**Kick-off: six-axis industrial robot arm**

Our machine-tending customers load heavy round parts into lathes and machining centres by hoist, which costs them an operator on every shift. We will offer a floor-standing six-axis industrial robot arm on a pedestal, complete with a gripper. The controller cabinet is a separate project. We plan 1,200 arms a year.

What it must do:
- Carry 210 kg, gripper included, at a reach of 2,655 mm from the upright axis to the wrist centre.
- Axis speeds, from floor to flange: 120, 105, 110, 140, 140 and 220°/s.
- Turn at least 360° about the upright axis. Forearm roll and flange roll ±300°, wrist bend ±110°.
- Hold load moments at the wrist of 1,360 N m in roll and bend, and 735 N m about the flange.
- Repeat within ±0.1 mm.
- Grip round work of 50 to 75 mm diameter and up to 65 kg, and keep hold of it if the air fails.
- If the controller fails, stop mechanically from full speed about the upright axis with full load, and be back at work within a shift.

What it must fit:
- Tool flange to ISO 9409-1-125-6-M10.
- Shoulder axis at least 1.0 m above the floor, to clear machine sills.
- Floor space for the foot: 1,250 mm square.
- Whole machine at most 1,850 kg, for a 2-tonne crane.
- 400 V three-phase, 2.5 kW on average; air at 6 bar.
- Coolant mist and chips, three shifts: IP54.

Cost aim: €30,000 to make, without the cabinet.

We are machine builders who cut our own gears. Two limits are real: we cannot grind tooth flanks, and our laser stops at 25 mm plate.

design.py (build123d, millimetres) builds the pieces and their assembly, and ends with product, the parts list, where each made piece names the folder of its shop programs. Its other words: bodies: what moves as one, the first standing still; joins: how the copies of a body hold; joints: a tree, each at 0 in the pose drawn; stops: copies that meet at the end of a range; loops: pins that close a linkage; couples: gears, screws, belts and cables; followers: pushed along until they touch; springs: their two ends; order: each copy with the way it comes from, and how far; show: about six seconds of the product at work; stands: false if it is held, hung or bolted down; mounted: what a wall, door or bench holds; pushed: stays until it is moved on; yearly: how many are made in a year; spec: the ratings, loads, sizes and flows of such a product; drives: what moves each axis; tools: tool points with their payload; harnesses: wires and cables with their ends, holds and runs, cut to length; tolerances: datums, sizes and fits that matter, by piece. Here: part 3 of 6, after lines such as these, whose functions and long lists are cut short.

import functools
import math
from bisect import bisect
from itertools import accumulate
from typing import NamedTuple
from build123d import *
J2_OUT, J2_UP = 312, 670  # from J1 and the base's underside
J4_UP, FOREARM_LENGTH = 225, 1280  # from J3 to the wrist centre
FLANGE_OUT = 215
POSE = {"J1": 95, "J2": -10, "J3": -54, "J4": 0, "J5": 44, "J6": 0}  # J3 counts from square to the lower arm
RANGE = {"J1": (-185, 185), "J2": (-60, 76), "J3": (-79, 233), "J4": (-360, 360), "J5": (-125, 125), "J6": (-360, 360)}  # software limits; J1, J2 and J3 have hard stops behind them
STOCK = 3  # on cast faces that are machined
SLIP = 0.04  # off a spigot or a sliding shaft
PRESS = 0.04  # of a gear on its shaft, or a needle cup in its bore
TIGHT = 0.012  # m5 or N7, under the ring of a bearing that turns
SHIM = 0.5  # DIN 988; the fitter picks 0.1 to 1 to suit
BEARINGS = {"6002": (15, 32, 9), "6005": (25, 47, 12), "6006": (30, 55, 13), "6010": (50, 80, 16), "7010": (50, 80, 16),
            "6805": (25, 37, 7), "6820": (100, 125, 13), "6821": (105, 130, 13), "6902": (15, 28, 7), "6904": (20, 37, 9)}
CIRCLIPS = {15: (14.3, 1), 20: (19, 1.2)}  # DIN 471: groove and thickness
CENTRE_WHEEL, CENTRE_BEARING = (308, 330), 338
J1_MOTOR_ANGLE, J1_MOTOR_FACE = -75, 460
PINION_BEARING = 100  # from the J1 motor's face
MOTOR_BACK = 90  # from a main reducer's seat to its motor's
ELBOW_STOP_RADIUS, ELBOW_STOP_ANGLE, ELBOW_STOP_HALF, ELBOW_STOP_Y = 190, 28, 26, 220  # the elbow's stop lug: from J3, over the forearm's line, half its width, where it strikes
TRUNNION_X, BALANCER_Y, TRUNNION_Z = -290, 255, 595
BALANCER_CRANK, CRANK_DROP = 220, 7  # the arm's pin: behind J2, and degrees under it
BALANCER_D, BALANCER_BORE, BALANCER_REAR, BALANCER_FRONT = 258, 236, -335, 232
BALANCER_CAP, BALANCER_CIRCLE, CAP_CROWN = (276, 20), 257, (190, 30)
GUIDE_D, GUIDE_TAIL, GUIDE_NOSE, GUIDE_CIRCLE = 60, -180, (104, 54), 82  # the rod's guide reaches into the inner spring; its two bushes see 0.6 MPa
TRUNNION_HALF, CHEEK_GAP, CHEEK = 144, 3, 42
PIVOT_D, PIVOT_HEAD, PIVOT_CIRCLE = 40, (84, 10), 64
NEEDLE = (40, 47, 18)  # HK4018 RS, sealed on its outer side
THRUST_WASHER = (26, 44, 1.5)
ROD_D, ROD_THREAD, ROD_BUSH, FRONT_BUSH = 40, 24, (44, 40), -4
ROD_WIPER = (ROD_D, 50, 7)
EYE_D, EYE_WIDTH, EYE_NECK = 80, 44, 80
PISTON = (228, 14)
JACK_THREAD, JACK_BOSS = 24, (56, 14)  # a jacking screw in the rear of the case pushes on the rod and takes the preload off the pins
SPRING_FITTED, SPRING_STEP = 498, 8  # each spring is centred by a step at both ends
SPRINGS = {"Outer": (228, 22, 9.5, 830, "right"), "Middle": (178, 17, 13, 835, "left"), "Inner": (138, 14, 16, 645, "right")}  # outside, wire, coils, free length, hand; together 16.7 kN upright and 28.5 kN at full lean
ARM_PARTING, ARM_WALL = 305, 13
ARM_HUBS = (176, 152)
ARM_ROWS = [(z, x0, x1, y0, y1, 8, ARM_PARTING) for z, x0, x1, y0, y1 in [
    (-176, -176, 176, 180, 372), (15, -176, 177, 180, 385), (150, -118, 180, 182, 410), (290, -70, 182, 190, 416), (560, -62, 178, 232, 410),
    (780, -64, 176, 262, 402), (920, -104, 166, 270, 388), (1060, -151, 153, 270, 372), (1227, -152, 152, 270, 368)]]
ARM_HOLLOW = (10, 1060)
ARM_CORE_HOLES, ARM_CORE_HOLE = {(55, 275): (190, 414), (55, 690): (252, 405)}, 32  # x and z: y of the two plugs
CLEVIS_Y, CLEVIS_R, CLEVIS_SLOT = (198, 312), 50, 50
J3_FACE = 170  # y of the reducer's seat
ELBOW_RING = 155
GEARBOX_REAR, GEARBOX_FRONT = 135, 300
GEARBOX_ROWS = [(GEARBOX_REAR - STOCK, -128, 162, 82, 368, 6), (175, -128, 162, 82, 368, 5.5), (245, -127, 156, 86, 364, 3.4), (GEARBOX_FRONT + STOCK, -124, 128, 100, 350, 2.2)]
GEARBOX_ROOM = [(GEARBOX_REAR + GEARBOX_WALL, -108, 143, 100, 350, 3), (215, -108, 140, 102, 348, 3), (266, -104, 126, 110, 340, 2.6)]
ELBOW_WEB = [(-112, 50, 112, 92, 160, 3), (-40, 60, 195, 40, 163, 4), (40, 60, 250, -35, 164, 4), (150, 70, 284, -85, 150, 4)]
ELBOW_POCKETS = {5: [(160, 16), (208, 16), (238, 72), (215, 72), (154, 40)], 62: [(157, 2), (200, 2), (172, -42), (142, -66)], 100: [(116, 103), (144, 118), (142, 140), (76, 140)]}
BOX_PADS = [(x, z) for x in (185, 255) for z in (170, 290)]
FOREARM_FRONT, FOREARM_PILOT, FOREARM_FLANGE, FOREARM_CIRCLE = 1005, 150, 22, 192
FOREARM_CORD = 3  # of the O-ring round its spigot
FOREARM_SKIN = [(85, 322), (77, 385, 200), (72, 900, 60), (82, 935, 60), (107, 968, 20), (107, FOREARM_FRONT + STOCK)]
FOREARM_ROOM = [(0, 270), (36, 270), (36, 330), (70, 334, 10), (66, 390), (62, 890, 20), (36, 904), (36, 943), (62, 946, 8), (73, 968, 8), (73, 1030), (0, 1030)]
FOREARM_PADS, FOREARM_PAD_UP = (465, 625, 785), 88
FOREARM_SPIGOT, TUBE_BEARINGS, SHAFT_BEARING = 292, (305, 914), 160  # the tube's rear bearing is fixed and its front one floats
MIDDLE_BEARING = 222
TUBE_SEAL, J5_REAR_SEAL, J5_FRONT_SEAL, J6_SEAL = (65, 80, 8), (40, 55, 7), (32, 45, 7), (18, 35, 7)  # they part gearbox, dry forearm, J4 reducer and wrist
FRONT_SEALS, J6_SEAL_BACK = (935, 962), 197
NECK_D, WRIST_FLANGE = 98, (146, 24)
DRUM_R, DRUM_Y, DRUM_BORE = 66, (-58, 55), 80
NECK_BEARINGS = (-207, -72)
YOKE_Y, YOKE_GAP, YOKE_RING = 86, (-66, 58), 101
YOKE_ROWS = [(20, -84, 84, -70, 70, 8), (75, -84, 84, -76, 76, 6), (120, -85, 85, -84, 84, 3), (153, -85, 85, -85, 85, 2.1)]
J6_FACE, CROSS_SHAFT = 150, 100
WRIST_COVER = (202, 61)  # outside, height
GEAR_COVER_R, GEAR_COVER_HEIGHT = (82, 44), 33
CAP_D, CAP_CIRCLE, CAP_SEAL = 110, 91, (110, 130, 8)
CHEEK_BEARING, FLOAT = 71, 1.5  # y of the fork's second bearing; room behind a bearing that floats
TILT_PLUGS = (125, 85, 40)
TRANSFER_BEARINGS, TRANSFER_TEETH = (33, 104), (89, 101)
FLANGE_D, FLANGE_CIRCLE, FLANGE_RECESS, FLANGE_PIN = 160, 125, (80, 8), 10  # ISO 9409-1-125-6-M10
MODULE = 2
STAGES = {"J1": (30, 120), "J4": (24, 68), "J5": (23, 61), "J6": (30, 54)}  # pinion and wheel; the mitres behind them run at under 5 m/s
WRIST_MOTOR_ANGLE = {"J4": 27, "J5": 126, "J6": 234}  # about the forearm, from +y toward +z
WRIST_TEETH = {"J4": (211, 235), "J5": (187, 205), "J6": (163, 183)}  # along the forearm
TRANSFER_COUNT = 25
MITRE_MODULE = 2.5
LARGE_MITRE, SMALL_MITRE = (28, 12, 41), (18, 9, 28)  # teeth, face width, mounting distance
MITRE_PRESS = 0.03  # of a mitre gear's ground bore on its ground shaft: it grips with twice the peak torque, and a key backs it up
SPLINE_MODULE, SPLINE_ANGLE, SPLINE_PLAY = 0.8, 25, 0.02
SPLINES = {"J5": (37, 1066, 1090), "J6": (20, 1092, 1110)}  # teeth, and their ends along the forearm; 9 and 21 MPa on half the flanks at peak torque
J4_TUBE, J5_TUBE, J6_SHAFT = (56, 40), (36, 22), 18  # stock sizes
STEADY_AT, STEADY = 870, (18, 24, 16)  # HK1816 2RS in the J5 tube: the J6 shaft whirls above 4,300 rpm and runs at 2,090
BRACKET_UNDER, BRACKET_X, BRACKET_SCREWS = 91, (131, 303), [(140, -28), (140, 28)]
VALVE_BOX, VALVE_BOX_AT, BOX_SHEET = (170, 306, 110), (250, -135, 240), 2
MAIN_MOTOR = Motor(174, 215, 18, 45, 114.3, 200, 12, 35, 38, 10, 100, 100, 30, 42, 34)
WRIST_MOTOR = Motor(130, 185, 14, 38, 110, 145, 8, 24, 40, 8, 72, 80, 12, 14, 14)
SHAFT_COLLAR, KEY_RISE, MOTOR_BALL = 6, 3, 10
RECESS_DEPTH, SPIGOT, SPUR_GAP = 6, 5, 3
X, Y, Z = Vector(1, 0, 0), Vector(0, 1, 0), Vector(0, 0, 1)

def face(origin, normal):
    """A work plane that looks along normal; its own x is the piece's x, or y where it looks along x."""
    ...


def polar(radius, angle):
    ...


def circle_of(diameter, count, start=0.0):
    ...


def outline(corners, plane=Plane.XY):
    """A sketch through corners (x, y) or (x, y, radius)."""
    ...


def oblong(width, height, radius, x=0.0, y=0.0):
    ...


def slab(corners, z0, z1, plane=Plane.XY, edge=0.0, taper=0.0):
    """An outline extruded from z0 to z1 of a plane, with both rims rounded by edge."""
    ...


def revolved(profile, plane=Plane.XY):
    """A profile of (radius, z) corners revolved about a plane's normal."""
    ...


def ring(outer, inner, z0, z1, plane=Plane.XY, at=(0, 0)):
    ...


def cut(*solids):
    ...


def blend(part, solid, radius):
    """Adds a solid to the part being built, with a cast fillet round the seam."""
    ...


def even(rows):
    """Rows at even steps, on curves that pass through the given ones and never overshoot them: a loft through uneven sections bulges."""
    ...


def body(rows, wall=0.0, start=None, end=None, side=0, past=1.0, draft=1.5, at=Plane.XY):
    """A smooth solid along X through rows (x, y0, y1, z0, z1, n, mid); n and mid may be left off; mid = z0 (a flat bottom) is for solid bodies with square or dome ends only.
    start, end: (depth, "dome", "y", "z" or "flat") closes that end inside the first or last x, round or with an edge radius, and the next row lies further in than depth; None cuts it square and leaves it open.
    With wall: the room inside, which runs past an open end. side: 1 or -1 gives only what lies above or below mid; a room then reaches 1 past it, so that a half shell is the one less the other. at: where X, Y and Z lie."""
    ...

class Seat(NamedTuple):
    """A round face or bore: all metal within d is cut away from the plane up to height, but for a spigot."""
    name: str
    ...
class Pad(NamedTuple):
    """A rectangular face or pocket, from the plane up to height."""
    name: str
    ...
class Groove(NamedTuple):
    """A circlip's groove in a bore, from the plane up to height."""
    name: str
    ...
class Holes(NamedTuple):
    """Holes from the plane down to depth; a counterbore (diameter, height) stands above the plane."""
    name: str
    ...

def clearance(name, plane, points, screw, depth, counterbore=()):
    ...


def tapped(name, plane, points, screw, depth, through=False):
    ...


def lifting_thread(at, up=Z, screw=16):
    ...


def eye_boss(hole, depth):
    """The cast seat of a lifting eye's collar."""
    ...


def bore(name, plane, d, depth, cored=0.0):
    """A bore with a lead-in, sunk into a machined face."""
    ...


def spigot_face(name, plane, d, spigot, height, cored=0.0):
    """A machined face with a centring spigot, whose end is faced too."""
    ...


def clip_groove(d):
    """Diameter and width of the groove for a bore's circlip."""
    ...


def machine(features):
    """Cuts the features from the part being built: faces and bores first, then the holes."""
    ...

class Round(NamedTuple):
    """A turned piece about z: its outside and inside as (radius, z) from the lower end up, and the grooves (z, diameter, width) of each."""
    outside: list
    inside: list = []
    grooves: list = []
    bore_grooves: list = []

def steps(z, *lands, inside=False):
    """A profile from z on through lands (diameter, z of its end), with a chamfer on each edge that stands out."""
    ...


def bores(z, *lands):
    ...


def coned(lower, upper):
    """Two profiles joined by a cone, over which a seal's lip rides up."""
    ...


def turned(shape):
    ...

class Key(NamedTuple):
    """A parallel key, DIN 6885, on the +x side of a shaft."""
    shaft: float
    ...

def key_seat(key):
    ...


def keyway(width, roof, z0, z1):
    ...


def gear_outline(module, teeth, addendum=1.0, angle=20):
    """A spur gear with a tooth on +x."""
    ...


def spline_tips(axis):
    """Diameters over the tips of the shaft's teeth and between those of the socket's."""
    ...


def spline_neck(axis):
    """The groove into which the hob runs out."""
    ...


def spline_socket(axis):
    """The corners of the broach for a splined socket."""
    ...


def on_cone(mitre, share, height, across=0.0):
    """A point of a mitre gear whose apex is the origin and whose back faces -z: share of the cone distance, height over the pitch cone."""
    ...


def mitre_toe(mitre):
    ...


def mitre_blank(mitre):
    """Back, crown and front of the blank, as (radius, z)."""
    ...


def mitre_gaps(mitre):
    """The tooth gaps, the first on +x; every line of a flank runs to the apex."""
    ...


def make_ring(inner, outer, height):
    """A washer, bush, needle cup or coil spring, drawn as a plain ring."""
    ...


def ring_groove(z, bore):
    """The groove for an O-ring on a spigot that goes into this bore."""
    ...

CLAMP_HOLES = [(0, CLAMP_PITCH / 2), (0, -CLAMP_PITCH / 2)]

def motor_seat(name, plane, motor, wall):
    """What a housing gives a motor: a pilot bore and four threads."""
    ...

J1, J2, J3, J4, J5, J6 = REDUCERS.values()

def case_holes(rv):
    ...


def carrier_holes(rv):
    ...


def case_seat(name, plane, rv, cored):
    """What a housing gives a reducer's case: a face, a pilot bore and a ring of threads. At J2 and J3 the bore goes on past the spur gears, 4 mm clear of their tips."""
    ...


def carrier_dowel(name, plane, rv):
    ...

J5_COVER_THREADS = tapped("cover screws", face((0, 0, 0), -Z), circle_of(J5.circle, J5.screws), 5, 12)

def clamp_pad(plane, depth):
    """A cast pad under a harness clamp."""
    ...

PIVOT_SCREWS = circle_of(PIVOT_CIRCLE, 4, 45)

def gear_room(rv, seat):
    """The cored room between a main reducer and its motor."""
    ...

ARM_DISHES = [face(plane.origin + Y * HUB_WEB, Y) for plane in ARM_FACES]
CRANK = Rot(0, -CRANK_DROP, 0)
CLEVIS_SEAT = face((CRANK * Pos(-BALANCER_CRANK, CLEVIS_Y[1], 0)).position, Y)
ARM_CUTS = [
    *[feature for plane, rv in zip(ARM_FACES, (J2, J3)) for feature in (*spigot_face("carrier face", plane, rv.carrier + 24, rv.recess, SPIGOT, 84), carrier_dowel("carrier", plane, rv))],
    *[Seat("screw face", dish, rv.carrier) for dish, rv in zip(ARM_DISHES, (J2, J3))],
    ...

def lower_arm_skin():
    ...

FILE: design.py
@functools.cache
def lower_arm_casting():
    rows = [row for row in even(ARM_ROWS) if ARM_HOLLOW[0] < row[0] < ARM_HOLLOW[1]][::2]
    with BuildPart() as arm:
        add(lower_arm_skin())
        cut(body([(*row[:5], 5, (row[3] + row[4]) / 2) for row in rows], ARM_WALL, draft=0, at=Plane.ZX) - [ring(2 * hub - 18, 0, -100, 250, dish) for hub, dish in zip(ARM_HUBS, ARM_DISHES)])
        cut(*[ring(ARM_CORE_HOLE, 0, -450, -150, Plane.XZ, point) for point in ARM_CORE_HOLES], ring(PIVOT_D - 2 * STOCK, 0, CLEVIS_Y[0] - CLEVIS_Y[1] - 1, 10, CLEVIS_SEAT))
        slot = [(-BALANCER_CRANK + EYE_D / 2 + 3, -130), (-BALANCER_CRANK + EYE_D / 2 + 3, 130), (-300, 130), (-300, -130)]
        cut(CRANK * slab(slot, -BALANCER_Y - CLEVIS_SLOT / 2, CLEVIS_SLOT / 2 - BALANCER_Y, Plane.XZ))
    return arm.part


def make_lower_arm():
    with BuildPart() as arm:
        add(lower_arm_casting())
        machine(ARM_CUTS)
    return arm.part


# ================================================================ elbow housing
J3_SEAT, J3_MOTOR_SEAT = face((0, J3_FACE, 0), Y), face((0, J3_FACE - MOTOR_BACK, 0), -Y)
FOREARM_AXIS = face((0, 0, J4_UP), X)
GEARBOX_FACE = FOREARM_AXIS.offset(GEARBOX_FRONT)
GEARBOX_STEP = GEARBOX_FACE.offset(-0.8 * FOREARM_CORD)
WRIST_MOTOR_AT = {axis: polar(MODULE * sum(STAGES[axis]) / 2, angle) for axis, angle in WRIST_MOTOR_ANGLE.items()}
WRIST_MOTOR_SEATS = {axis: face((GEARBOX_REAR, y, J4_UP + z), -X) for axis, (y, z) in WRIST_MOTOR_AT.items()}
FOREARM_SCREWS, FOREARM_DOWEL = circle_of(FOREARM_CIRCLE, 12, 15), [(FOREARM_CIRCLE / 2, 0)]
BOX_FACE = face((0, VALVE_BOX_AT[1], 0), -Y)
ELBOW_PAD = Plane((-179, 137, 0), x_dir=-Y, z_dir=-X)  # for the harness bracket
ELBOW_EYE = lifting_thread((162, 95, 380))
ELBOW_RING_THREADS = tapped("motor guard", J3_MOTOR_SEAT.offset(STOCK), [polar(115, angle) for angle in (70, 110, 160, 200, 250, 290)], 8, 12)
J3_GREASE = tapped("grease inlet", J3_MOTOR_SEAT.offset(STOCK), [(0, -108)], 6, 38, through=True)
GEARBOX_GREASE = tapped("grease inlet", Plane.XY.offset(372), [(200, 0)], 6, 26, through=True)
GEARBOX_DRAIN = tapped("grease outlet", face((200, 166, J4_UP), Y), [(0, 0)], 10, 28, through=True)
ELBOW_CUTS = [
    *case_seat("J3 reducer", J3_SEAT, J3, J3.pilot - 2 * STOCK),
    Pad("J3 motor face", J3_MOTOR_SEAT, (178, 178)),
    *motor_seat("J3 motor", J3_MOTOR_SEAT, MAIN_MOTOR, 8),
    *[feature for axis, seat in WRIST_MOTOR_SEATS.items() for feature in (Pad(f"{axis} motor face", seat, (140, 140)), *motor_seat(f"{axis} motor", seat, WRIST_MOTOR, 7))],
    Seat("forearm face", GEARBOX_FACE, 276, cored=FOREARM_PILOT - 2 * STOCK),
    Seat("O-ring seat", GEARBOX_STEP, FOREARM_PILOT + 2.6 * FOREARM_CORD, 0.8 * FOREARM_CORD, FOREARM_PILOT - 2 * STOCK),
    bore("forearm pilot", GEARBOX_STEP, FOREARM_PILOT, 8, FOREARM_PILOT - 2 * STOCK),
    Seat("J6 shaft bearing", FOREARM_AXIS.offset(SHAFT_BEARING), BEARINGS["6002"][1], 9, mouth=9),
    Seat("bearing relief", FOREARM_AXIS.offset(SHAFT_BEARING - 1), 25, 1),
    tapped("forearm screws", GEARBOX_FACE, FOREARM_SCREWS, 12, 20),
    Holes("forearm dowel", GEARBOX_FACE, FOREARM_DOWEL, 10, 12, "ream"),
    tapped("valve box screws", BOX_FACE, BOX_PADS, 6, 12),
    tapped("bracket screws", ELBOW_PAD, CLAMP_HOLES, 8, 16),
    ELBOW_RING_THREADS,
    ELBOW_EYE,
    J3_GREASE,
    GEARBOX_GREASE,
    GEARBOX_DRAIN,
]


@functools.cache
def elbow_casting():
    with BuildPart() as elbow:
        add(body(ELBOW_WEB, draft=0, at=Plane.ZX))
        cut(slab([(0, -200), (GEARBOX_REAR - 1, -200), (GEARBOX_REAR - 1, J3_FACE - MOTOR_BACK + 2, 25), (0, J3_FACE - MOTOR_BACK + 2)], -200, 200))  # room for the motors
        add(body(GEARBOX_ROWS, draft=0))
        add(revolved([(0, STOCK), (J3.outer / 2 + 1, STOCK), (ELBOW_RING, -6, 6), (ELBOW_RING, -50, 30), (ELBOW_RING - 14, -MOTOR_BACK - STOCK, 14), (0, -MOTOR_BACK - STOCK)], J3_SEAT))
        add([BOX_FACE.location * Pos(*point) * revolved([(0, 0), (12, 0), (15, -22), (0, -22)]) for point in BOX_PADS])
        add([clamp_pad(ELBOW_PAD, 40), eye_boss(ELBOW_EYE, 30), *[ring(26, 0, -16, 0, port.plane, port.points[0]) for port in (GEARBOX_GREASE, GEARBOX_DRAIN)]])
        add(Rot(0, -ELBOW_STOP_ANGLE, 0) * slab(oblong(60, 2 * ELBOW_STOP_HALF, 8, ELBOW_STOP_RADIUS), -ELBOW_STOP_Y - 22, -120, Plane.XZ, edge=3))
        cut(body(GEARBOX_ROOM, draft=0))
        add(revolved([(0, -10), (23, -10), (21.5, 9), (0, 9)], FOREARM_AXIS.offset(SHAFT_BEARING)))
        for floor, corners in ELBOW_POCKETS.items():
            cut(slab([(*corner, 9) for corner in corners], -200, -floor, Plane.XZ, edge=6))
        cut(gear_room(J3, J3_SEAT), ring(FOREARM_PILOT - 2 * STOCK, 0, -45, 10, GEARBOX_FACE))
        cut(*[revolved([(0, 10), (WRIST_MOTOR.pilot / 2 - STOCK, 10), (WRIST_MOTOR.pilot / 2 - STOCK, -10), (42, -22), (41, -105), (0, -105)], seat) for seat in WRIST_MOTOR_SEATS.values()])
    return elbow.part


def make_elbow_housing():
    with BuildPart() as elbow:
        add(elbow_casting())
        machine(ELBOW_CUTS)
    return elbow.part


# ================================================================ forearm: about z, with its top toward +y
FOREARM_BACK, J4_SEAT = face((0, 0, GEARBOX_FRONT), -Z), Plane.XY.offset(FOREARM_FRONT)
FOREARM_HOLES = clearance("flange screws", Plane.XY.offset(GEARBOX_FRONT + FOREARM_FLANGE), FOREARM_SCREWS, 12, FOREARM_FLANGE)
FOREARM_TOPS = [Plane((0, FOREARM_PAD_UP, z), x_dir=Z, z_dir=Y) for z in FOREARM_PADS]
POST_SCREWS = [(-14, 0), (14, 0)]
J4_GREASE = tapped("grease inlet", face((109, 0, 978), X), [(0, 0)], 6, 38, through=True)
J4_DRAIN = tapped("grease outlet", face((0, -109, 978), -Y), [(0, 0)], 10, 38, through=True)
FOREARM_CUTS = [
    *spigot_face("elbow face", FOREARM_BACK, 216, FOREARM_PILOT, GEARBOX_FRONT - FOREARM_SPIGOT, 72),
    bore("rear bearing", face((0, 0, FOREARM_SPIGOT), -Z), BEARINGS["6010"][1], TUBE_BEARINGS[0] + BEARINGS["6010"][2] - FOREARM_SPIGOT, 72),
    Groove("circlip", face((0, 0, TUBE_BEARINGS[0]), -Z), *clip_groove(80), 80),
    clearance("flange screws", FOREARM_BACK, FOREARM_SCREWS, 12, FOREARM_FLANGE),
    Holes("dowel", FOREARM_BACK, FOREARM_DOWEL, 10, 12, "ream"),
    Seat("end of the bell", J4_SEAT, 218, cored=146),
    *case_seat("J4 reducer", J4_SEAT, J4, 146)[1:],
    bore("front bearing", Plane.XY.offset(TUBE_BEARINGS[1] + 30), BEARINGS["6010"][1], 30 + 2 * FLOAT, 72),
    *[tapped("pad screws", plane, POST_SCREWS, 8, 13) for plane in FOREARM_TOPS],
    J4_GREASE,
    J4_DRAIN,
]


@functools.cache
def forearm_skin():
    back, end, spigot = GEARBOX_FRONT - STOCK, FOREARM_SPIGOT - STOCK, FOREARM_PILOT / 2 + STOCK
    with BuildPart() as forearm:
        add(revolved([(0, end), (spigot, end), (spigot, back), (106, back), (108, GEARBOX_FRONT + 2), (123, GEARBOX_FRONT + 2), (123, GEARBOX_FRONT + FOREARM_FLANGE, 3),
                      *FOREARM_SKIN, (0, FOREARM_SKIN[-1][1])]))
        add([slab(oblong(54, 28, 12), 0, -19, plane, taper=-8) for plane in FOREARM_TOPS])
        add([revolved([(0, 0), (port.d / 2 + 5, 0), (port.d / 2 + 9, -14), (0, -14)], port.plane) for port in (J4_GREASE, J4_DRAIN)])
    return forearm.part


@functools.cache
def forearm_casting():
    with BuildPart() as forearm:
        add(forearm_skin())
        cut(revolved(FOREARM_ROOM))
    return forearm.part


def make_forearm():
    with BuildPart() as forearm:
        add(forearm_casting())
        machine(FOREARM_CUTS)
    return forearm.part


# ================================================================ wrist housing
WRIST_BACK = face((FOREARM_FRONT + J4.length - FOREARM_LENGTH, 0, 0), -X)
DRUM_RIGHT, DRUM_LEFT = Plane((0, DRUM_Y[0], 0), x_dir=-X, z_dir=-Y), face((0, DRUM_Y[1], 0), Y)
CAP_SCREWS = circle_of(CAP_CIRCLE, 6, 30)
NECK_SHOULDER, SLEEVE_END = NECK_BEARINGS[1] + BEARINGS["7010"][2], NECK_BEARINGS[0] - 12
WRIST_CUTS = [
    *spigot_face("J4 carrier face", WRIST_BACK, WRIST_FLANGE[0] + 4, J4.recess, SPIGOT, 74),
    bore("neck bearing", WRIST_BACK.offset(SPIGOT), BEARINGS["7010"][1], NECK_SHOULDER + SHIM - WRIST_BACK.origin.X + SPIGOT, 75),
    Groove("circlip", face((SLEEVE_END - SHIM, 0, 0), -X), *clip_groove(80), 80),
    clearance("J4 carrier screws", WRIST_BACK, carrier_holes(J4), J4.out_screw, WRIST_FLANGE[1]),
    carrier_dowel("J4", WRIST_BACK, J4),
    *spigot_face("J5 carrier face", DRUM_RIGHT, 2 * DRUM_R + 4, J5.recess, SPIGOT, 40),
    tapped("J5 carrier screws", DRUM_RIGHT, carrier_holes(J5), J5.out_screw, 19),
    carrier_dowel("J5", DRUM_RIGHT, J5),
    Seat("cap face", DRUM_LEFT, 2 * DRUM_R + 4, cored=DRUM_BORE - 4),
    bore("cap pilot", DRUM_LEFT, DRUM_BORE, 10, DRUM_BORE - 4),
    bore("J5 input bearing", face((0, -LARGE_MITRE[2], 0), Y), BEARINGS["6005"][1] - TIGHT, BEARINGS["6005"][2] + SHIM, 40),
    tapped("cap screws", DRUM_LEFT, CAP_SCREWS, 5, 11),
]


@functools.cache
def wrist_casting():
    back, front = WRIST_BACK.origin.X, WRIST_BACK.origin.X + WRIST_FLANGE[1]
    right, left = DRUM_Y[0] - STOCK, DRUM_Y[1] + STOCK
    with BuildPart() as wrist:
        add(revolved([(0, right - SPIGOT), (J5.recess / 2 + STOCK, right - SPIGOT), (J5.recess / 2 + STOCK, right), (DRUM_R, right), (DRUM_R, left), (0, left)], Plane.ZX))
        blend(wrist, revolved([(0, back - SPIGOT - STOCK), (J4.recess / 2 + STOCK, back - SPIGOT - STOCK), (J4.recess / 2 + STOCK, back - STOCK), (WRIST_FLANGE[0] / 2, back - STOCK),
                               (WRIST_FLANGE[0] / 2, front, 4), (NECK_D / 2, front, 2.5), (NECK_D / 2, 0), (0, 0)], Plane.YZ), 5)
        cut(revolved([(0, -80), (20, -80), (20, -41), (DRUM_BORE / 2 - 2, -41, 2), (DRUM_BORE / 2 - 2, 70), (0, 70)], Plane.ZX))
        cut(ring(75, 0, back - 20, 0, Plane.YZ))
    return wrist.part


def make_wrist_housing():
    with BuildPart() as wrist:
        add(wrist_casting())
        machine(WRIST_CUTS)
    return wrist.part


# ================================================================ tilt housing
YOKE_RIGHT, YOKE_LEFT, J6_SEAT = face((0, -YOKE_Y, 0), -Y), face((0, YOKE_Y, 0), Y), face((J6_FACE, 0, 0), X)
GEAR_COVER_SCREWS = [*[polar(GEAR_COVER_R[0] - 7, angle) for angle in (70, 125, 180, 235, 290)], *[(CROSS_SHAFT + x, y) for x, y in (polar(GEAR_COVER_R[1] - 7, 70), polar(GEAR_COVER_R[1] - 7, -70))]]
GEAR_COVER_DOWELS = [(70, 52), polar(GEAR_COVER_R[0] - 7, 208)]
TRANSFER_AXES = [(0, 0), (CROSS_SHAFT / 2, 0), (CROSS_SHAFT, 0)]
TRANSFER_CLIP = TRANSFER_BEARINGS[0] + BEARINGS["6002"][2] + SHIM  # shims move from one side of the bearing to the other to set the mesh
TILT_DRAINS = [tapped("grease outlet", face((TILT_PLUGS[0], -TILT_PLUGS[1], side * TILT_PLUGS[2]), -Y), [(0, 0)], 10, 12) for side in (-1, 1)]


def teardrop(inset, z0, z1, plane=Plane.XY, taper=0.0):
    """The outline of the gear cover, round the J5 axis and the cross shaft."""
    large, small = (radius - inset for radius in GEAR_COVER_R)
    angle = math.degrees(math.acos((large - small) / CROSS_SHAFT))
    (x0, y0), (x1, y1) = polar(large, angle), polar(small, angle)
    with BuildPart() as part:
        with BuildSketch(Plane.XY.offset(z0)):
            with BuildLine():
                ThreePointArc((x0, y0), (-large, 0), (x0, -y0))
                Line((x0, -y0), (CROSS_SHAFT + x1, -y1))
                ThreePointArc((CROSS_SHAFT + x1, -y1), (CROSS_SHAFT + small, 0), (CROSS_SHAFT + x1, y1))
                Line((CROSS_SHAFT + x1, y1), (x0, y0))
            make_face()
        extrude(amount=z1 - z0, taper=taper)
    return plane.location * part.part


TILT_CUTS = [
    Seat("J5 case face", YOKE_RIGHT, 2 * YOKE_RING + 4, cored=J5.pilot - 2 * STOCK),
    bore("J5 case pilot", YOKE_RIGHT, J5.pilot, YOKE_Y + YOKE_GAP[0] + 4, J5.pilot - 2 * STOCK),
    tapped("J5 case screws", YOKE_RIGHT, case_holes(J5), J5.screw, YOKE_Y + YOKE_GAP[0] + 4),
    Pad("gear cover face", face((32, YOKE_Y, 0), Y), (236, 172)),
    bore("cheek bearing", YOKE_LEFT, CAP_SEAL[1], 24, CAP_D + 8),
    bore("cross shaft bearing", face((CROSS_SHAFT, YOKE_Y, 0), Y), BEARINGS["6002"][1], YOKE_Y - TRANSFER_BEARINGS[0] + SHIM),
    Groove("circlip", face((CROSS_SHAFT, TRANSFER_CLIP, 0), Y), *clip_groove(32), 32),
    Seat("cross shaft way", face((CROSS_SHAFT, 28, 0), Y), 25, 5 - SHIM),
    tapped("gear cover screws", YOKE_LEFT, GEAR_COVER_SCREWS, 5, 12),
    Holes("gear cover dowels", YOKE_LEFT, GEAR_COVER_DOWELS, 6, 8, "ream"),
    Seat("J6 reducer face", J6_SEAT, 184, cored=128),
    *case_seat("J6 reducer", J6_SEAT, J6, 128)[1:],
    tapped("hose bracket screws", Plane.XY.offset(BRACKET_UNDER), BRACKET_SCREWS, 6, 12),
    *[feature for port in TILT_DRAINS for feature in (port, Holes("grease way", port.plane, port.points, 8, 44))],
]

@functools.cache
def tilt_casting():
    swing = math.radians(180 - RANGE["J5"][1])
    wedge = lambda z: ((NECK_D / 2 + 2.5 + abs(z) * math.cos(swing)) / math.sin(swing), z)  # clears the neck at each end of J5
    with BuildPart() as yoke:
        add(body(YOKE_ROWS, draft=0))
        add(revolved([(0, STOCK), (YOKE_RING, STOCK), (YOKE_RING, -YOKE_Y - YOKE_GAP[0], 4), (0, -YOKE_Y - YOKE_GAP[0])], YOKE_RIGHT))
        add(teardrop(0, YOKE_GAP[1] - YOKE_Y, STOCK, YOKE_LEFT))
        add(slab(oblong(20, 76, 6, J6_FACE - 11), BRACKET_UNDER - 20, BRACKET_UNDER))
        add([revolved([(0, 0), (10, 0), (13, -18), (0, -18)], port.plane) for port in TILT_DRAINS])
        cut(slab([(-20, -120), wedge(-120), (*wedge(0), 28), wedge(120), (-20, 120)], -YOKE_GAP[1], -YOKE_GAP[0], Plane.XZ))
        cut(ring(J5.pilot - 2 * STOCK, 0, -26, 10, YOKE_RIGHT), ring(CAP_D + 8, 0, -30, 10, YOKE_LEFT))
        cut(revolved([(0, 10), (64, 10), (64, -27, 3), (30, -28), (27, -44), (0, -44)], J6_SEAT))
        cut(slab([(CROSS_SHAFT - 26, -26, 25.5), (J6_FACE, -26), (J6_FACE, 26), (CROSS_SHAFT - 26, 26, 25.5)], -30, 26, Plane.XZ))
    return yoke.part


def make_tilt_housing():
    with BuildPart() as yoke:
        add(tilt_casting())
        machine(TILT_CUTS)
    return yoke.part


# ================================================================ balancer
BALANCER_MOUTH = Plane.XY.offset(BALANCER_FRONT)
BALANCER_SCREWS = circle_of(BALANCER_CIRCLE, 12, 15)
BALANCER_PILOT = BALANCER_BORE + 4
JACK_PORT = tapped("jacking screw", face((0, 0, BALANCER_REAR - JACK_BOSS[1]), -Z), [(0, 0)], JACK_THREAD, JACK_BOSS[1] + 12, through=True)
BALANCER_EYE = lifting_thread((-154, 0, BALANCER_FRONT - 42), -X, 12)  # the sling's other leg goes to an eye in the jacking thread
BALANCER_CUTS = [
    Seat("plug seat", JACK_PORT.plane, JACK_BOSS[0] + 6),
    JACK_PORT,
    BALANCER_EYE,
    *[feature for side in (-1, 1) for seat in [face((0, side * TRUNNION_HALF, 0), Y * side)] for feature in (Seat("trunnion face", seat, 84), bore("trunnion bearing", seat, NEEDLE[1] - PRESS, NEEDLE[2] + THRUST_WASHER[2]))],
    Seat("mouth", BALANCER_MOUTH, BALANCER_CAP[0] + 4, cored=BALANCER_BORE),
    bore("cap pilot", BALANCER_MOUTH, BALANCER_PILOT, SPIGOT + SPRING_STEP + 1, BALANCER_BORE),
    tapped("cap screws", BALANCER_MOUTH, BALANCER_SCREWS, 8, 17),
]
BALANCER_CAP_HOLES = clearance("cap screws", Plane.XY.offset(BALANCER_CAP[1]), BALANCER_SCREWS, 8, BALANCER_CAP[1])
BALANCER_CAP_SHAPE = Round(steps(-SPIGOT - SPRING_STEP, (BALANCER_PILOT - 4 * SLIP, 0), BALANCER_CAP, CAP_CROWN),
                           bores(-SPIGOT - SPRING_STEP, *[(outside + 2, k * SPRING_STEP - SPIGOT) for k, (outside, *_) in enumerate(SPRINGS.values())], (GUIDE_D, CAP_CROWN[1])))
CAP_ROOF, WIPER_SEAT = 2 * SPRING_STEP - SPIGOT, GUIDE_NOSE[1] - ROD_WIPER[2]
ROD_GUIDE = Round(steps(GUIDE_TAIL, (GUIDE_D - 3, CAP_ROOF), (GUIDE_D - SLIP, CAP_CROWN[1]), GUIDE_NOSE),
                  bores(GUIDE_TAIL, (ROD_BUSH[0], GUIDE_TAIL + ROD_BUSH[1]), (ROD_D + 2, FRONT_BUSH), (ROD_BUSH[0], WIPER_SEAT), (ROD_WIPER[1], GUIDE_NOSE[1])))
ROD_GUIDE_HOLES = clearance("guide screws", Plane.XY.offset(GUIDE_NOSE[1]), circle_of(GUIDE_CIRCLE, 4, 45), 8, GUIDE_NOSE[1] - CAP_CROWN[1])
ROD_GUIDE_THREADS = tapped("guide screws", Plane.XY.offset(CAP_CROWN[1]), ROD_GUIDE_HOLES.points, 8, CAP_CROWN[1] - CAP_ROOF, through=True)
ROD_GREASE = tapped("grease inlet", face((0, GUIDE_NOSE[0] / 2, WIPER_SEAT - 5), Y), [(0, 0)], 6, 32, through=True)
SPRING_SEAT = BALANCER_FRONT - SPIGOT
TO_SHOULDER = Vector(J2_OUT - TRUNNION_X, 0, J2_UP - TRUNNION_Z)
ROD_LENGTH = round(TO_SHOULDER.length) - BALANCER_CRANK - EYE_NECK - SPRING_SEAT + SPRING_FITTED  # between its shoulders
ROD_TAIL = PISTON[1] + 28
BALANCER_ROD = Round(steps(-ROD_TAIL, (ROD_THREAD, 0), (ROD_D - 0.06, ROD_LENGTH), (ROD_THREAD, ROD_LENGTH + 30)), grooves=[(-PISTON[1], 20, 6), (ROD_LENGTH, 20, 6)])
BALANCER_PISTON = Round(steps(-PISTON[1], (PISTON[0], 0), *[(outside - 2 * wire - 1, (k + 1) * SPRING_STEP) for k, (outside, wire, *_) in enumerate(SPRINGS.values())]),
                        bores(-PISTON[1], (ROD_THREAD + 0.5, 0), (ROD_D, len(SPRINGS) * SPRING_STEP)))
EYE_CUTS = [*[Pad("side", face((-21, 0, side * EYE_WIDTH / 2), Z * side), (134, 92)) for side in (-1, 1)],
            bore("bearing bore", Plane.XY.offset(EYE_WIDTH / 2), NEEDLE[1] - PRESS, EYE_WIDTH + STOCK + 1, NEEDLE[1] - 2 * STOCK),
            Pad("end", face((-EYE_NECK, 0, 0), -X), (60, 60)), tapped("rod thread", face((-EYE_NECK, 0, 0), -X), [(0, 0)], ROD_THREAD, 35)]
EYE_OUTLINE = [(-EYE_NECK - STOCK, -24), (-10, -EYE_D / 2, 40), (EYE_D / 2, -EYE_D / 2, EYE_D / 2 - 1), (EYE_D / 2, EYE_D / 2, EYE_D / 2 - 1), (-10, EYE_D / 2, 40), (-EYE_NECK - STOCK, 24)]
TRUNNION_LENGTH = CHEEK + CHEEK_GAP + NEEDLE[2] - 0.3
TRUNNION_PIN, CLEVIS_PIN = (Round(steps(-length, (PIVOT_D - SLIP / 2, 0), PIVOT_HEAD)) for length in (TRUNNION_LENGTH, CLEVIS_Y[1] - CLEVIS_Y[0]))
PIVOT_HOLES = clearance("flange screws", Plane.XY.offset(PIVOT_HEAD[1]), PIVOT_SCREWS, 8, PIVOT_HEAD[1])
PIVOT_GREASE = tapped("grease inlet", Plane.XY.offset(PIVOT_HEAD[1]), [(0, 0)], 6, 8)
TRUNNION_PIN_CUTS = [PIVOT_HOLES, PIVOT_GREASE, Holes("grease way", face((0, 0, -TRUNNION_LENGTH), -Z), [(0, 0)], 8, TRUNNION_LENGTH - 1)]
CLEVIS_PIN_CUTS = [PIVOT_HOLES, PIVOT_GREASE, Holes("grease way", PIVOT_GREASE.plane, [(0, 0)], 5, PIVOT_HEAD[1] + CLEVIS_Y[1] - BALANCER_Y + 1),
                   Holes("grease way", face((-PIVOT_D / 2, 0, BALANCER_Y - CLEVIS_Y[1]), -X), [(0, 0)], 3, PIVOT_D / 2)]  # comes out between the two needle cups
BALANCER_ROOM = [(0, BALANCER_REAR + 12), (20, BALANCER_REAR + 12), (BALANCER_BORE / 2, BALANCER_REAR + 22, 44), (BALANCER_BORE / 2, BALANCER_FRONT + 20), (0, BALANCER_FRONT + 20)]


@functools.cache
def balancer_skin():
    r, rim, front = BALANCER_D / 2, BALANCER_CAP[0] / 2, BALANCER_FRONT + STOCK
    with BuildPart() as case:
        add(revolved([(0, BALANCER_REAR), (20, BALANCER_REAR), (r, BALANCER_REAR + 12, 55), (r, front - 60, 60), (rim, front - 34, 20), (rim, front), (0, front)]))
        for side in (-1, 1):
            blend(case, revolved([(0, STOCK), (38, STOCK), (43, -40), (0, -40)], face((0, side * TRUNNION_HALF, 0), Y * side)), 6)
        add(revolved([(0, STOCK), (JACK_BOSS[0] / 2, STOCK, 6), (JACK_BOSS[0] / 2 + 3, -JACK_BOSS[1] - 5), (0, -JACK_BOSS[1] - 5)], JACK_PORT.plane))
        add(slab(oblong(36, 64, 10), 0, -32, BALANCER_EYE.plane, taper=-5))
    return case.part


def balancer_casting():
    with BuildPart() as case:
        add(balancer_skin())
        cut(revolved(BALANCER_ROOM))
    return case.part


def make_balancer_case():
    with BuildPart() as case:
        add(balancer_casting())
        machine(BALANCER_CUTS)
    return case.part


def make_balancer_cap():
    with BuildPart() as cap:
        add(turned(BALANCER_CAP_SHAPE))
        machine([BALANCER_CAP_HOLES, ROD_GUIDE_THREADS])
    return cap.part


def make_rod_guide():
    with BuildPart() as guide:
        add(turned(ROD_GUIDE))
        machine([ROD_GUIDE_HOLES, ROD_GREASE])
    return guide.part


def make_balancer_rod():
    return turned(BALANCER_ROD)


def make_balancer_piston():
    return turned(BALANCER_PISTON)


def eye_casting():
    with BuildPart() as eye:
        extrude(outline(EYE_OUTLINE), EYE_WIDTH / 2 + STOCK, both=True)
        Hole(NEEDLE[1] / 2 - STOCK)
    return eye.part


def make_rod_eye():
    with BuildPart() as eye:
        add(eye_casting())
        machine(EYE_CUTS)
    return eye.part


def make_trunnion_pin():
    with BuildPart() as pin:
        add(turned(TRUNNION_PIN))
        machine(TRUNNION_PIN_CUTS)
    return pin.part


def make_clevis_pin():
    with BuildPart() as pin:
        add(turned(CLEVIS_PIN))
        machine(CLEVIS_PIN_CUTS)
    return pin.part


BALANCER_SPAN = TO_SHOULDER + (Rot(0, POSE["J2"], 0) * CRANK * Pos(-BALANCER_CRANK, 0, 0)).position  # from the trunnions to the pin
SPRING_LENGTH = SPRING_SEAT + ROD_LENGTH + EYE_NECK - BALANCER_SPAN.length


def balancer_spring(which):
    outside, wire, *_ = SPRINGS[which]
    return make_ring(outside - 2 * wire, outside, SPRING_LENGTH)


def make_outer_balancer_spring():
    return balancer_spring("Outer")


def make_middle_balancer_spring():
    return balancer_spring("Middle")


def make_inner_balancer_spring():
    return balancer_spring("Inner")


# ================================================================ motor pinions, from the motor's face
def pinion_teeth(axis):
    if axis == "J1":
        return J1_MOTOR_FACE - CENTRE_WHEEL[1] - 1, J1_MOTOR_FACE - CENTRE_WHEEL[0] + 1
    return tuple(z - GEARBOX_REAR for z in WRIST_TEETH[axis])


def pinion_motor(axis):
    return MAIN_MOTOR if axis == "J1" else WRIST_MOTOR


def pinion_blank(axis):
    (z0, z1), shaft = pinion_teeth(axis), pinion_motor(axis).shaft
    lands = [(49, PINION_BEARING), (50 + TIGHT, PINION_BEARING + BEARINGS["6010"][2]), (55, z0)] if axis == "J1" else [(shaft + 15, z0)]
    return Round(steps(SHAFT_COLLAR, *lands, (MODULE * (STAGES[axis][0] + 2), z1)), bores(SHAFT_COLLAR, (shaft, z1)))


def hobbed(module, teeth, z0, z1, angle=20):
    """Cuts the gaps between the teeth from the blank being built."""
    with BuildPart() as gaps:
        with BuildSketch(Plane.XY.offset(z0)):
            Circle(module * (teeth / 2 + 2))
            add(gear_outline(module, teeth, 1.1, angle), mode=Mode.SUBTRACT)
        extrude(amount=z1 - z0)
    cut(gaps.part)


def motor_pinion(axis):
    motor = pinion_motor(axis)
    with BuildPart() as pinion:
        add(turned(pinion_blank(axis)))
        cut(keyway(motor.key, motor.shaft / 2 + KEY_RISE + 0.3, SHAFT_COLLAR, pinion_teeth(axis)[1]))
        hobbed(MODULE, STAGES[axis][0], *pinion_teeth(axis))
    return pinion.part


def make_j1_pinion():
    return motor_pinion("J1")


def make_j4_pinion():
    return motor_pinion("J4")


def make_j5_pinion():
    return motor_pinion("J5")


def make_j6_pinion():
    return motor_pinion("J6")


# ================================================================ the forearm's three shafts and their gears, with z along the forearm
J4_TUBE_KEYS = Key(50, 272, 8, 5, 40), Key(50, 944, 8, 5, 22)
J5_TUBE_KEY, J6_SHAFT_KEY = Key(30, 210, 6, 4, 20), Key(17, 178, 5, 5, 14)
MIDDLE_SHOULDER, J5_TUBE_END, SOCKET_MOUTH = MIDDLE_BEARING + BEARINGS["6006"][2], SPLINES["J5"][2], -186
TUBE_SHOULDER, SHAFT_SHOULDER, J6_SHAFT_END = spline_neck("J5")[0], spline_neck("J6")[0] - 2, SPLINES["J6"][2]
J4_DRIVE = Round(steps(240, (50 + TIGHT, TUBE_BEARINGS[0] + BEARINGS["6010"][2]), (J4_TUBE[0], TUBE_BEARINGS[1]), (50 + TIGHT, 958)), bores(240, (J4_TUBE[1], 958)))
J5_DRIVE = Round(coned(steps(J6_SEAL_BACK + 1, (30 + TIGHT, MIDDLE_SHOULDER), (J5_TUBE[0], 956), (32 - SLIP, TUBE_SHOULDER - 2)), steps(TUBE_SHOULDER, (spline_tips("J5")[0], J5_TUBE_END))),
                 bores(J6_SEAL_BACK + 1, (J5_TUBE[1], J5_TUBE_END)), [spline_neck("J5")])
STEADY_SEAT = [Holes("needle seat", Plane.XY.offset(J5_TUBE_END), [(0, 0)], STEADY[1], J5_TUBE_END - STEADY_AT + 1, "ream"),
               Holes("way to the needle seat", Plane.XY.offset(J5_TUBE_END), [(0, 0)], STEADY[1] + 0.25, J5_TUBE_END - STEADY_AT - STEADY[2] - 4)]
J6_DRIVE = Round(steps(SHAFT_BEARING, (15 + TIGHT, SHAFT_BEARING + 9), (17, WRIST_TEETH["J6"][1] + 3), (J6_SHAFT, SHAFT_SHOULDER), (spline_tips("J6")[0], J6_SHAFT_END)), grooves=[spline_neck("J6")])


def wheel_rim(axis, *hub):
    return steps(WRIST_TEETH[axis][0], (MODULE * (STAGES[axis][1] + 2), WRIST_TEETH[axis][1]), *hub)


WHEEL_BLANKS = {  # the J4 and J5 hubs run in the seals outside them, and their bores hold the seals of the shafts inside
    "J4": Round(coned(wheel_rim("J4", (TUBE_SEAL[0], TUBE_BEARINGS[0] - 5)), steps(TUBE_BEARINGS[0] - 1.5, (59, TUBE_BEARINGS[0]))),
                bores(WRIST_TEETH["J4"][0], (BEARINGS["6006"][1] - TIGHT, MIDDLE_SHOULDER), (J4_TUBE_KEYS[0].shaft - PRESS, TUBE_BEARINGS[0])),
                bore_grooves=[(MIDDLE_BEARING - clip_groove(55)[1], *clip_groove(55))]),
    "J5": Round(coned(wheel_rim("J5", (J5_REAR_SEAL[0], MIDDLE_BEARING - 4)), steps(MIDDLE_BEARING - 1, (37, MIDDLE_BEARING))),
                bores(WRIST_TEETH["J5"][0], (J6_SEAL[1], J6_SEAL_BACK), (J5_TUBE_KEY.shaft - PRESS, MIDDLE_BEARING))),
    "J6": Round(wheel_rim("J6", (28, WRIST_TEETH["J6"][1] + 3)), bores(WRIST_TEETH["J6"][0], (48, SHAFT_BEARING + 10.5), (J6_SHAFT_KEY.shaft - PRESS, WRIST_TEETH["J6"][1] + 3))),
}
WHEEL_KEYS = {"J4": J4_TUBE_KEYS[0], "J5": J5_TUBE_KEY, "J6": J6_SHAFT_KEY}


def keyed_shaft(shape, keys, spline=(), holes=()):
    with BuildPart() as shaft:
        add(turned(shape))
        machine(holes)
        cut(*[key_seat(key) for key in keys])
        if spline:
            hobbed(SPLINE_MODULE, *spline, SPLINE_ANGLE)
    return shaft.part


def make_j4_drive_tube():
    return keyed_shaft(J4_DRIVE, J4_TUBE_KEYS)


def make_j5_drive_tube():
    return keyed_shaft(J5_DRIVE, [J5_TUBE_KEY], SPLINES["J5"], STEADY_SEAT)


def make_j6_drive_shaft():
    return keyed_shaft(J6_DRIVE, [J6_SHAFT_KEY], SPLINES["J6"])


def drive_gear(axis):
    blank, key = WHEEL_BLANKS[axis], WHEEL_KEYS[axis]
    with BuildPart() as wheel:
        add(turned(blank))
        cut(keyway(key.width, key.roof, blank.outside[0][1], blank.outside[-1][1]))
        hobbed(MODULE, STAGES[axis][1], *WRIST_TEETH[axis])
    return wheel.part


def make_j4_drive_gear():
    return drive_gear("J4")


def make_j5_drive_gear():
    return drive_gear("J5")


def make_j6_drive_gear():
    return drive_gear("J6")


# ================================================================ the wrist's gears, each with its mitre's apex at the origin
def mitre_front(mitre):
    """The hub's front face, just under the roots of the teeth."""
    return math.floor(on_cone(mitre, mitre_toe(mitre), -1.25 * MITRE_MODULE).Z - 0.2)


def mitre_shape(mitre, z, lands, holes):
    """A mitre blank behind which stand lands from z on, bored to holes; the last land and the last hole give only a diameter."""
    blank, front = mitre_blank(mitre), mitre_front(mitre)
    tip = blank[-1]
    return Round(steps(z, *lands[:-1], (lands[-1], blank[0][1]))[:-2] + [(lands[-1] / 2, blank[0][1]), *blank],
                 bores(z, *holes[:-1], (holes[-1], front)) + [(round(tip[0] + front - tip[1] - 0.4, 2), front), (round(tip[0] - 0.4, 2), tip[1])])


def mitre_key(mitre):
    shaft, size = (20, 5) if mitre is LARGE_MITRE else (15, 4)
    return Key(shaft, (mitre_front(mitre) - mitre[2]) / 2, size, size, mitre_front(mitre) + mitre[2] - 2)


def mitre_bore(mitre):
    return mitre_key(mitre).shaft + TIGHT - MITRE_PRESS


def mitre_stub(mitre, z=None, lands=()):
    """A shaft's end for a mitre gear: a ground land, and a circlip's groove."""
    front, d = mitre_front(mitre), mitre_key(mitre).shaft
    groove, thickness = CIRCLIPS[d]
    return Round(steps(z or -mitre[2], *lands, (d + TIGHT, front + 3.5)), grooves=[(front, groove, thickness + 0.1)])


PINION_SPLINE, STUB_BEARINGS = (-220, J5_TUBE_END - FOREARM_LENGTH + 1), {"6902": -149, "6002": -37}
J5_MITRE_PINION = mitre_shape(LARGE_MITRE, PINION_SPLINE[0], [(50, NECK_SHOULDER), 56],
                              [(spline_tips("J5")[1], STUB_BEARINGS["6902"] - 1), (28 - TIGHT, STUB_BEARINGS["6902"] + BEARINGS["6902"][2]), (24, STUB_BEARINGS["6002"]), 32 - TIGHT]
                              )._replace(grooves=[(-206, 47.5, 3)], bore_grooves=[(PINION_SPLINE[1], 32, 3)])
J5_MITRE_GEAR = mitre_shape(LARGE_MITRE, -LARGE_MITRE[2], [31], [mitre_bore(LARGE_MITRE)])
J6_MITRE_GEAR = mitre_shape(SMALL_MITRE, -SMALL_MITRE[2], [24], [mitre_bore(SMALL_MITRE)])
J6_NECK_SHAFT = mitre_stub(SMALL_MITRE, SOCKET_MOUTH, [(26, STUB_BEARINGS["6902"] - 2), (19, STUB_BEARINGS["6902"])])
J6_SOCKET, SOCKET_SPLINE = Holes("socket", face((0, 0, SOCKET_MOUTH), -Z), [(0, 0)], spline_tips("J6")[1], 30), (SOCKET_MOUTH, SOCKET_MOUTH + 20)
TRANSFER_D = MODULE * (TRANSFER_COUNT + 2)
TRANSFER_GEAR = mitre_stub(SMALL_MITRE, -TRANSFER_BEARINGS[1] - 8.5, [(15 + TIGHT, -TRANSFER_BEARINGS[1]), (20, -TRANSFER_TEETH[1]), (TRANSFER_D, -TRANSFER_TEETH[0]), (20, -TRANSFER_BEARINGS[0] - 9)])
IDLER_GEAR = Round(steps(TRANSFER_TEETH[0], (TRANSFER_D, TRANSFER_TEETH[1])), bores(TRANSFER_TEETH[0], (32 - TIGHT, TRANSFER_TEETH[0] + 9), (28, TRANSFER_TEETH[1])))
IDLER_PIN = Round(steps(TRANSFER_TEETH[0] - 4, (15, TRANSFER_TEETH[0] + 9), (20, TRANSFER_BEARINGS[1]), (14 + PRESS, TRANSFER_BEARINGS[1] + 10)), grooves=[(TRANSFER_TEETH[0] - 1.1, CIRCLIPS[15][0], 1.1)])
IDLER_THREAD = tapped("retaining screw", Plane.XY.offset(TRANSFER_BEARINGS[1] + 10), [(0, 0)], 6, 10)
CAP_TOP = CHEEK_BEARING + BEARINGS["6821"][2]
BEARING_CAP = Round(steps(30, (42, DRUM_Y[1] - 9), (DRUM_BORE - SLIP, DRUM_Y[1]), (CAP_D, CHEEK_BEARING), (BEARINGS["6821"][0] + TIGHT, CAP_TOP)),
                    bores(30, (25, TRANSFER_BEARINGS[0] - SHIM), (32, DRUM_Y[1] - 5), (44, CAP_TOP)), [ring_groove(DRUM_Y[1] - 6, DRUM_BORE)], [(TRANSFER_CLIP, *clip_groove(32))])
CAP_HOLES = clearance("cap screws", Plane.XY.offset(66), CAP_SCREWS, 5, 66 - DRUM_Y[1], (10, CAP_TOP - 66))


def make_j5_mitre_pinion():
    with BuildPart() as pinion:
        add(turned(J5_MITRE_PINION))
        cut(slab(spline_socket("J5"), *PINION_SPLINE))
        cut(*mitre_gaps(LARGE_MITRE))
    return pinion.part


def mitre_gear(blank, mitre):
    key = mitre_key(mitre)
    with BuildPart() as wheel:
        add(turned(blank))
        cut(keyway(key.width, key.roof, -mitre[2], mitre_front(mitre)))
        cut(*mitre_gaps(mitre))
    return wheel.part


def make_j5_mitre_gear():
    return mitre_gear(J5_MITRE_GEAR, LARGE_MITRE)


def make_j6_mitre_gear():
    return mitre_gear(J6_MITRE_GEAR, SMALL_MITRE)


def make_j6_neck_shaft():
    with BuildPart() as shaft:
        add(turned(J6_NECK_SHAFT))
        machine([J6_SOCKET])
        cut(slab(spline_socket("J6"), *SOCKET_SPLINE), key_seat(mitre_key(SMALL_MITRE)))
    return shaft.part


def make_j6_transfer_gear():
    with BuildPart() as shaft:
        add(turned(TRANSFER_GEAR))
        cut(key_seat(mitre_key(SMALL_MITRE)))
        hobbed(MODULE, TRANSFER_COUNT, -TRANSFER_TEETH[1], -TRANSFER_TEETH[0])
    return shaft.part


def make_j6_idler_gear():
    with BuildPart() as idler:
        add(turned(IDLER_GEAR))
        hobbed(MODULE, TRANSFER_COUNT, *TRANSFER_TEETH)
    return idler.part


def make_idler_pin():
    with BuildPart() as pin:
        add(turned(IDLER_PIN))
        machine([IDLER_THREAD])
    return pin.part


def make_bearing_cap():
    with BuildPart() as cap:
        add(turned(BEARING_CAP))
        machine([CAP_HOLES])
    return cap.part


def round_casting(shape):
    """The casting for a turned piece: its outside with stock all round."""
    with BuildPart() as casting:
        for (r, z0), (next_r, z1) in zip(shape.outside, shape.outside[1:]):
            if r == next_r:
                add(ring(2 * (r + STOCK), 0, math.floor(z0) - STOCK, math.ceil(z1) + STOCK))
    return casting.part


def sleeve(outer, inner, z0, z1):
    return Round(steps(z0, (outer, z1)), bores(z0, (inner, z1)))


SPACER_FROM = NECK_BEARINGS[0] + BEARINGS["7010"][2]
INNER_SPACER, OUTER_SPACER = sleeve(57, 50.2, SPACER_FROM, NECK_BEARINGS[1]), sleeve(79.8, 72, SPACER_FROM, NECK_BEARINGS[1])  # ground together to one length; the preload is ground into the pair of bearings
RETAINING_SLEEVE = sleeve(79.8, 72, SLEEVE_END, NECK_BEARINGS[0])
MITRE_SPACER = sleeve(20, 15.2, SMALL_MITRE[2], TRANSFER_BEARINGS[0])


def make_inner_spacer():
    return turned(INNER_SPACER)


def make_outer_spacer():
    return turned(OUTER_SPACER)


def make_mitre_spacer():
    return turned(MITRE_SPACER)


def make_retaining_sleeve():
    return turned(RETAINING_SLEEVE)


# ================================================================ wrist covers and flange
COVER_RIM = J5.flange - 3
COVER_TOP = COVER_RIM - WRIST_COVER[1]
WRIST_COVER_HOLES = clearance("cover screws", face((0, 0, -25), -Z), J5_COVER_THREADS.points, J5_COVER_THREADS.d, 25, (11, 15))
J5_DRAIN = tapped("grease outlet", face((0, 0, COVER_TOP), -Z), [(0, 0)], 10, 7, through=True)
WRIST_COVER_CUTS = [Seat("rim", Plane.XY.offset(COVER_RIM), WRIST_COVER[0] + 6, cored=184), bore("skirt", Plane.XY.offset(COVER_RIM), J5.outer + 1, COVER_RIM, 150),
                    bore("pilot", Plane.XY, J5.pilot, J5.pilot_length + 1, 150), WRIST_COVER_HOLES, J5_DRAIN]
GEAR_COVER_UNDER, GEAR_COVER_ROOF = face((0, 0, 0), -Z), TRANSFER_BEARINGS[1] - YOKE_Y
GEAR_COVER_HOLES = clearance("cover screws", Plane.XY.offset(GEAR_COVER_HEIGHT - 7), GEAR_COVER_SCREWS, 5, GEAR_COVER_HEIGHT - 7, (10, 7))
WRIST_GREASE = tapped("grease inlet", Plane.XY.offset(GEAR_COVER_HEIGHT), [(-45, 0)], 6, 18, through=True)
IDLER_HOLE = clearance("idler screw", Plane.XY.offset(GEAR_COVER_HEIGHT), [TRANSFER_AXES[1]], 6, 5)
GEAR_COVER_CUTS = [
    Pad("joint face", face((31, 0, 0), -Z), (236, 172)),  # set on flange sealant, which is not drawn
    *[Seat("boss", face((x, y, GEAR_COVER_ROOF), -Z), 42, 2) for x, y in TRANSFER_AXES],
    *[bore("bearing", face((x, y, GEAR_COVER_ROOF), -Z), BEARINGS["6002"][1], BEARINGS["6002"][2] + FLOAT) for x, y in TRANSFER_AXES[::2]],
    bore("idler pin", face((*TRANSFER_AXES[1], GEAR_COVER_ROOF), -Z), 14, 11),
    Holes("dowels", GEAR_COVER_UNDER, [(x, -y) for x, y in GEAR_COVER_DOWELS], 6, 8, "ream"),
    GEAR_COVER_HOLES,
    IDLER_HOLE,
    WRIST_GREASE,
]
FLANGE_FACE = Plane.XY.offset(FLANGE_OUT - J6_FACE)
TOOL_FLANGE = Round(steps(J6.length - SPIGOT, (J6.recess - SLIP, J6.length), (FLANGE_D, FLANGE_OUT - J6_FACE)))
TOOL_SCREWS, TOOL_DOWEL = circle_of(FLANGE_CIRCLE, 6, 30), [(FLANGE_CIRCLE / 2, 0)]
FLANGE_HOLES = clearance("carrier screws", FLANGE_FACE.offset(-8.5), carrier_holes(J6), J6.out_screw, FLANGE_OUT - J6_FACE - J6.length - 8.5, (14, 8.5))
FLANGE_CUTS = [bore("tool pilot", FLANGE_FACE, *FLANGE_RECESS), FLANGE_HOLES, tapped("tool screws", FLANGE_FACE, TOOL_SCREWS, 10, 15, through=True),
               Holes("tool dowel", FLANGE_FACE, TOOL_DOWEL, FLANGE_PIN, 15, "ream", True), Holes("carrier dowel", FLANGE_FACE, [polar(J6.dowel[1], J6.turn)], J6.dowel[0], 15, "ream", True)]


@functools.cache
def wrist_cover_casting():
    r, rim = WRIST_COVER[0] / 2, COVER_RIM + STOCK
    with BuildPart() as cover:
        add(revolved([(0, COVER_TOP), (r - 0.6, COVER_TOP, 11), (r + 0.8, rim), (93, rim), (92, STOCK, 2), (77, STOCK), (75.5, COVER_TOP + 7, 3), (0, COVER_TOP + 7)]))
        notch = slab(oblong(40, 14, 6.9, J5.circle / 2 + 13), STOCK, 20, WRIST_COVER_HOLES.plane)  # for each screw, open to the rim
        cut(*[Rot(0, 0, 360 * k / J5.screws) * notch for k in range(J5.screws)])
    return cover.part
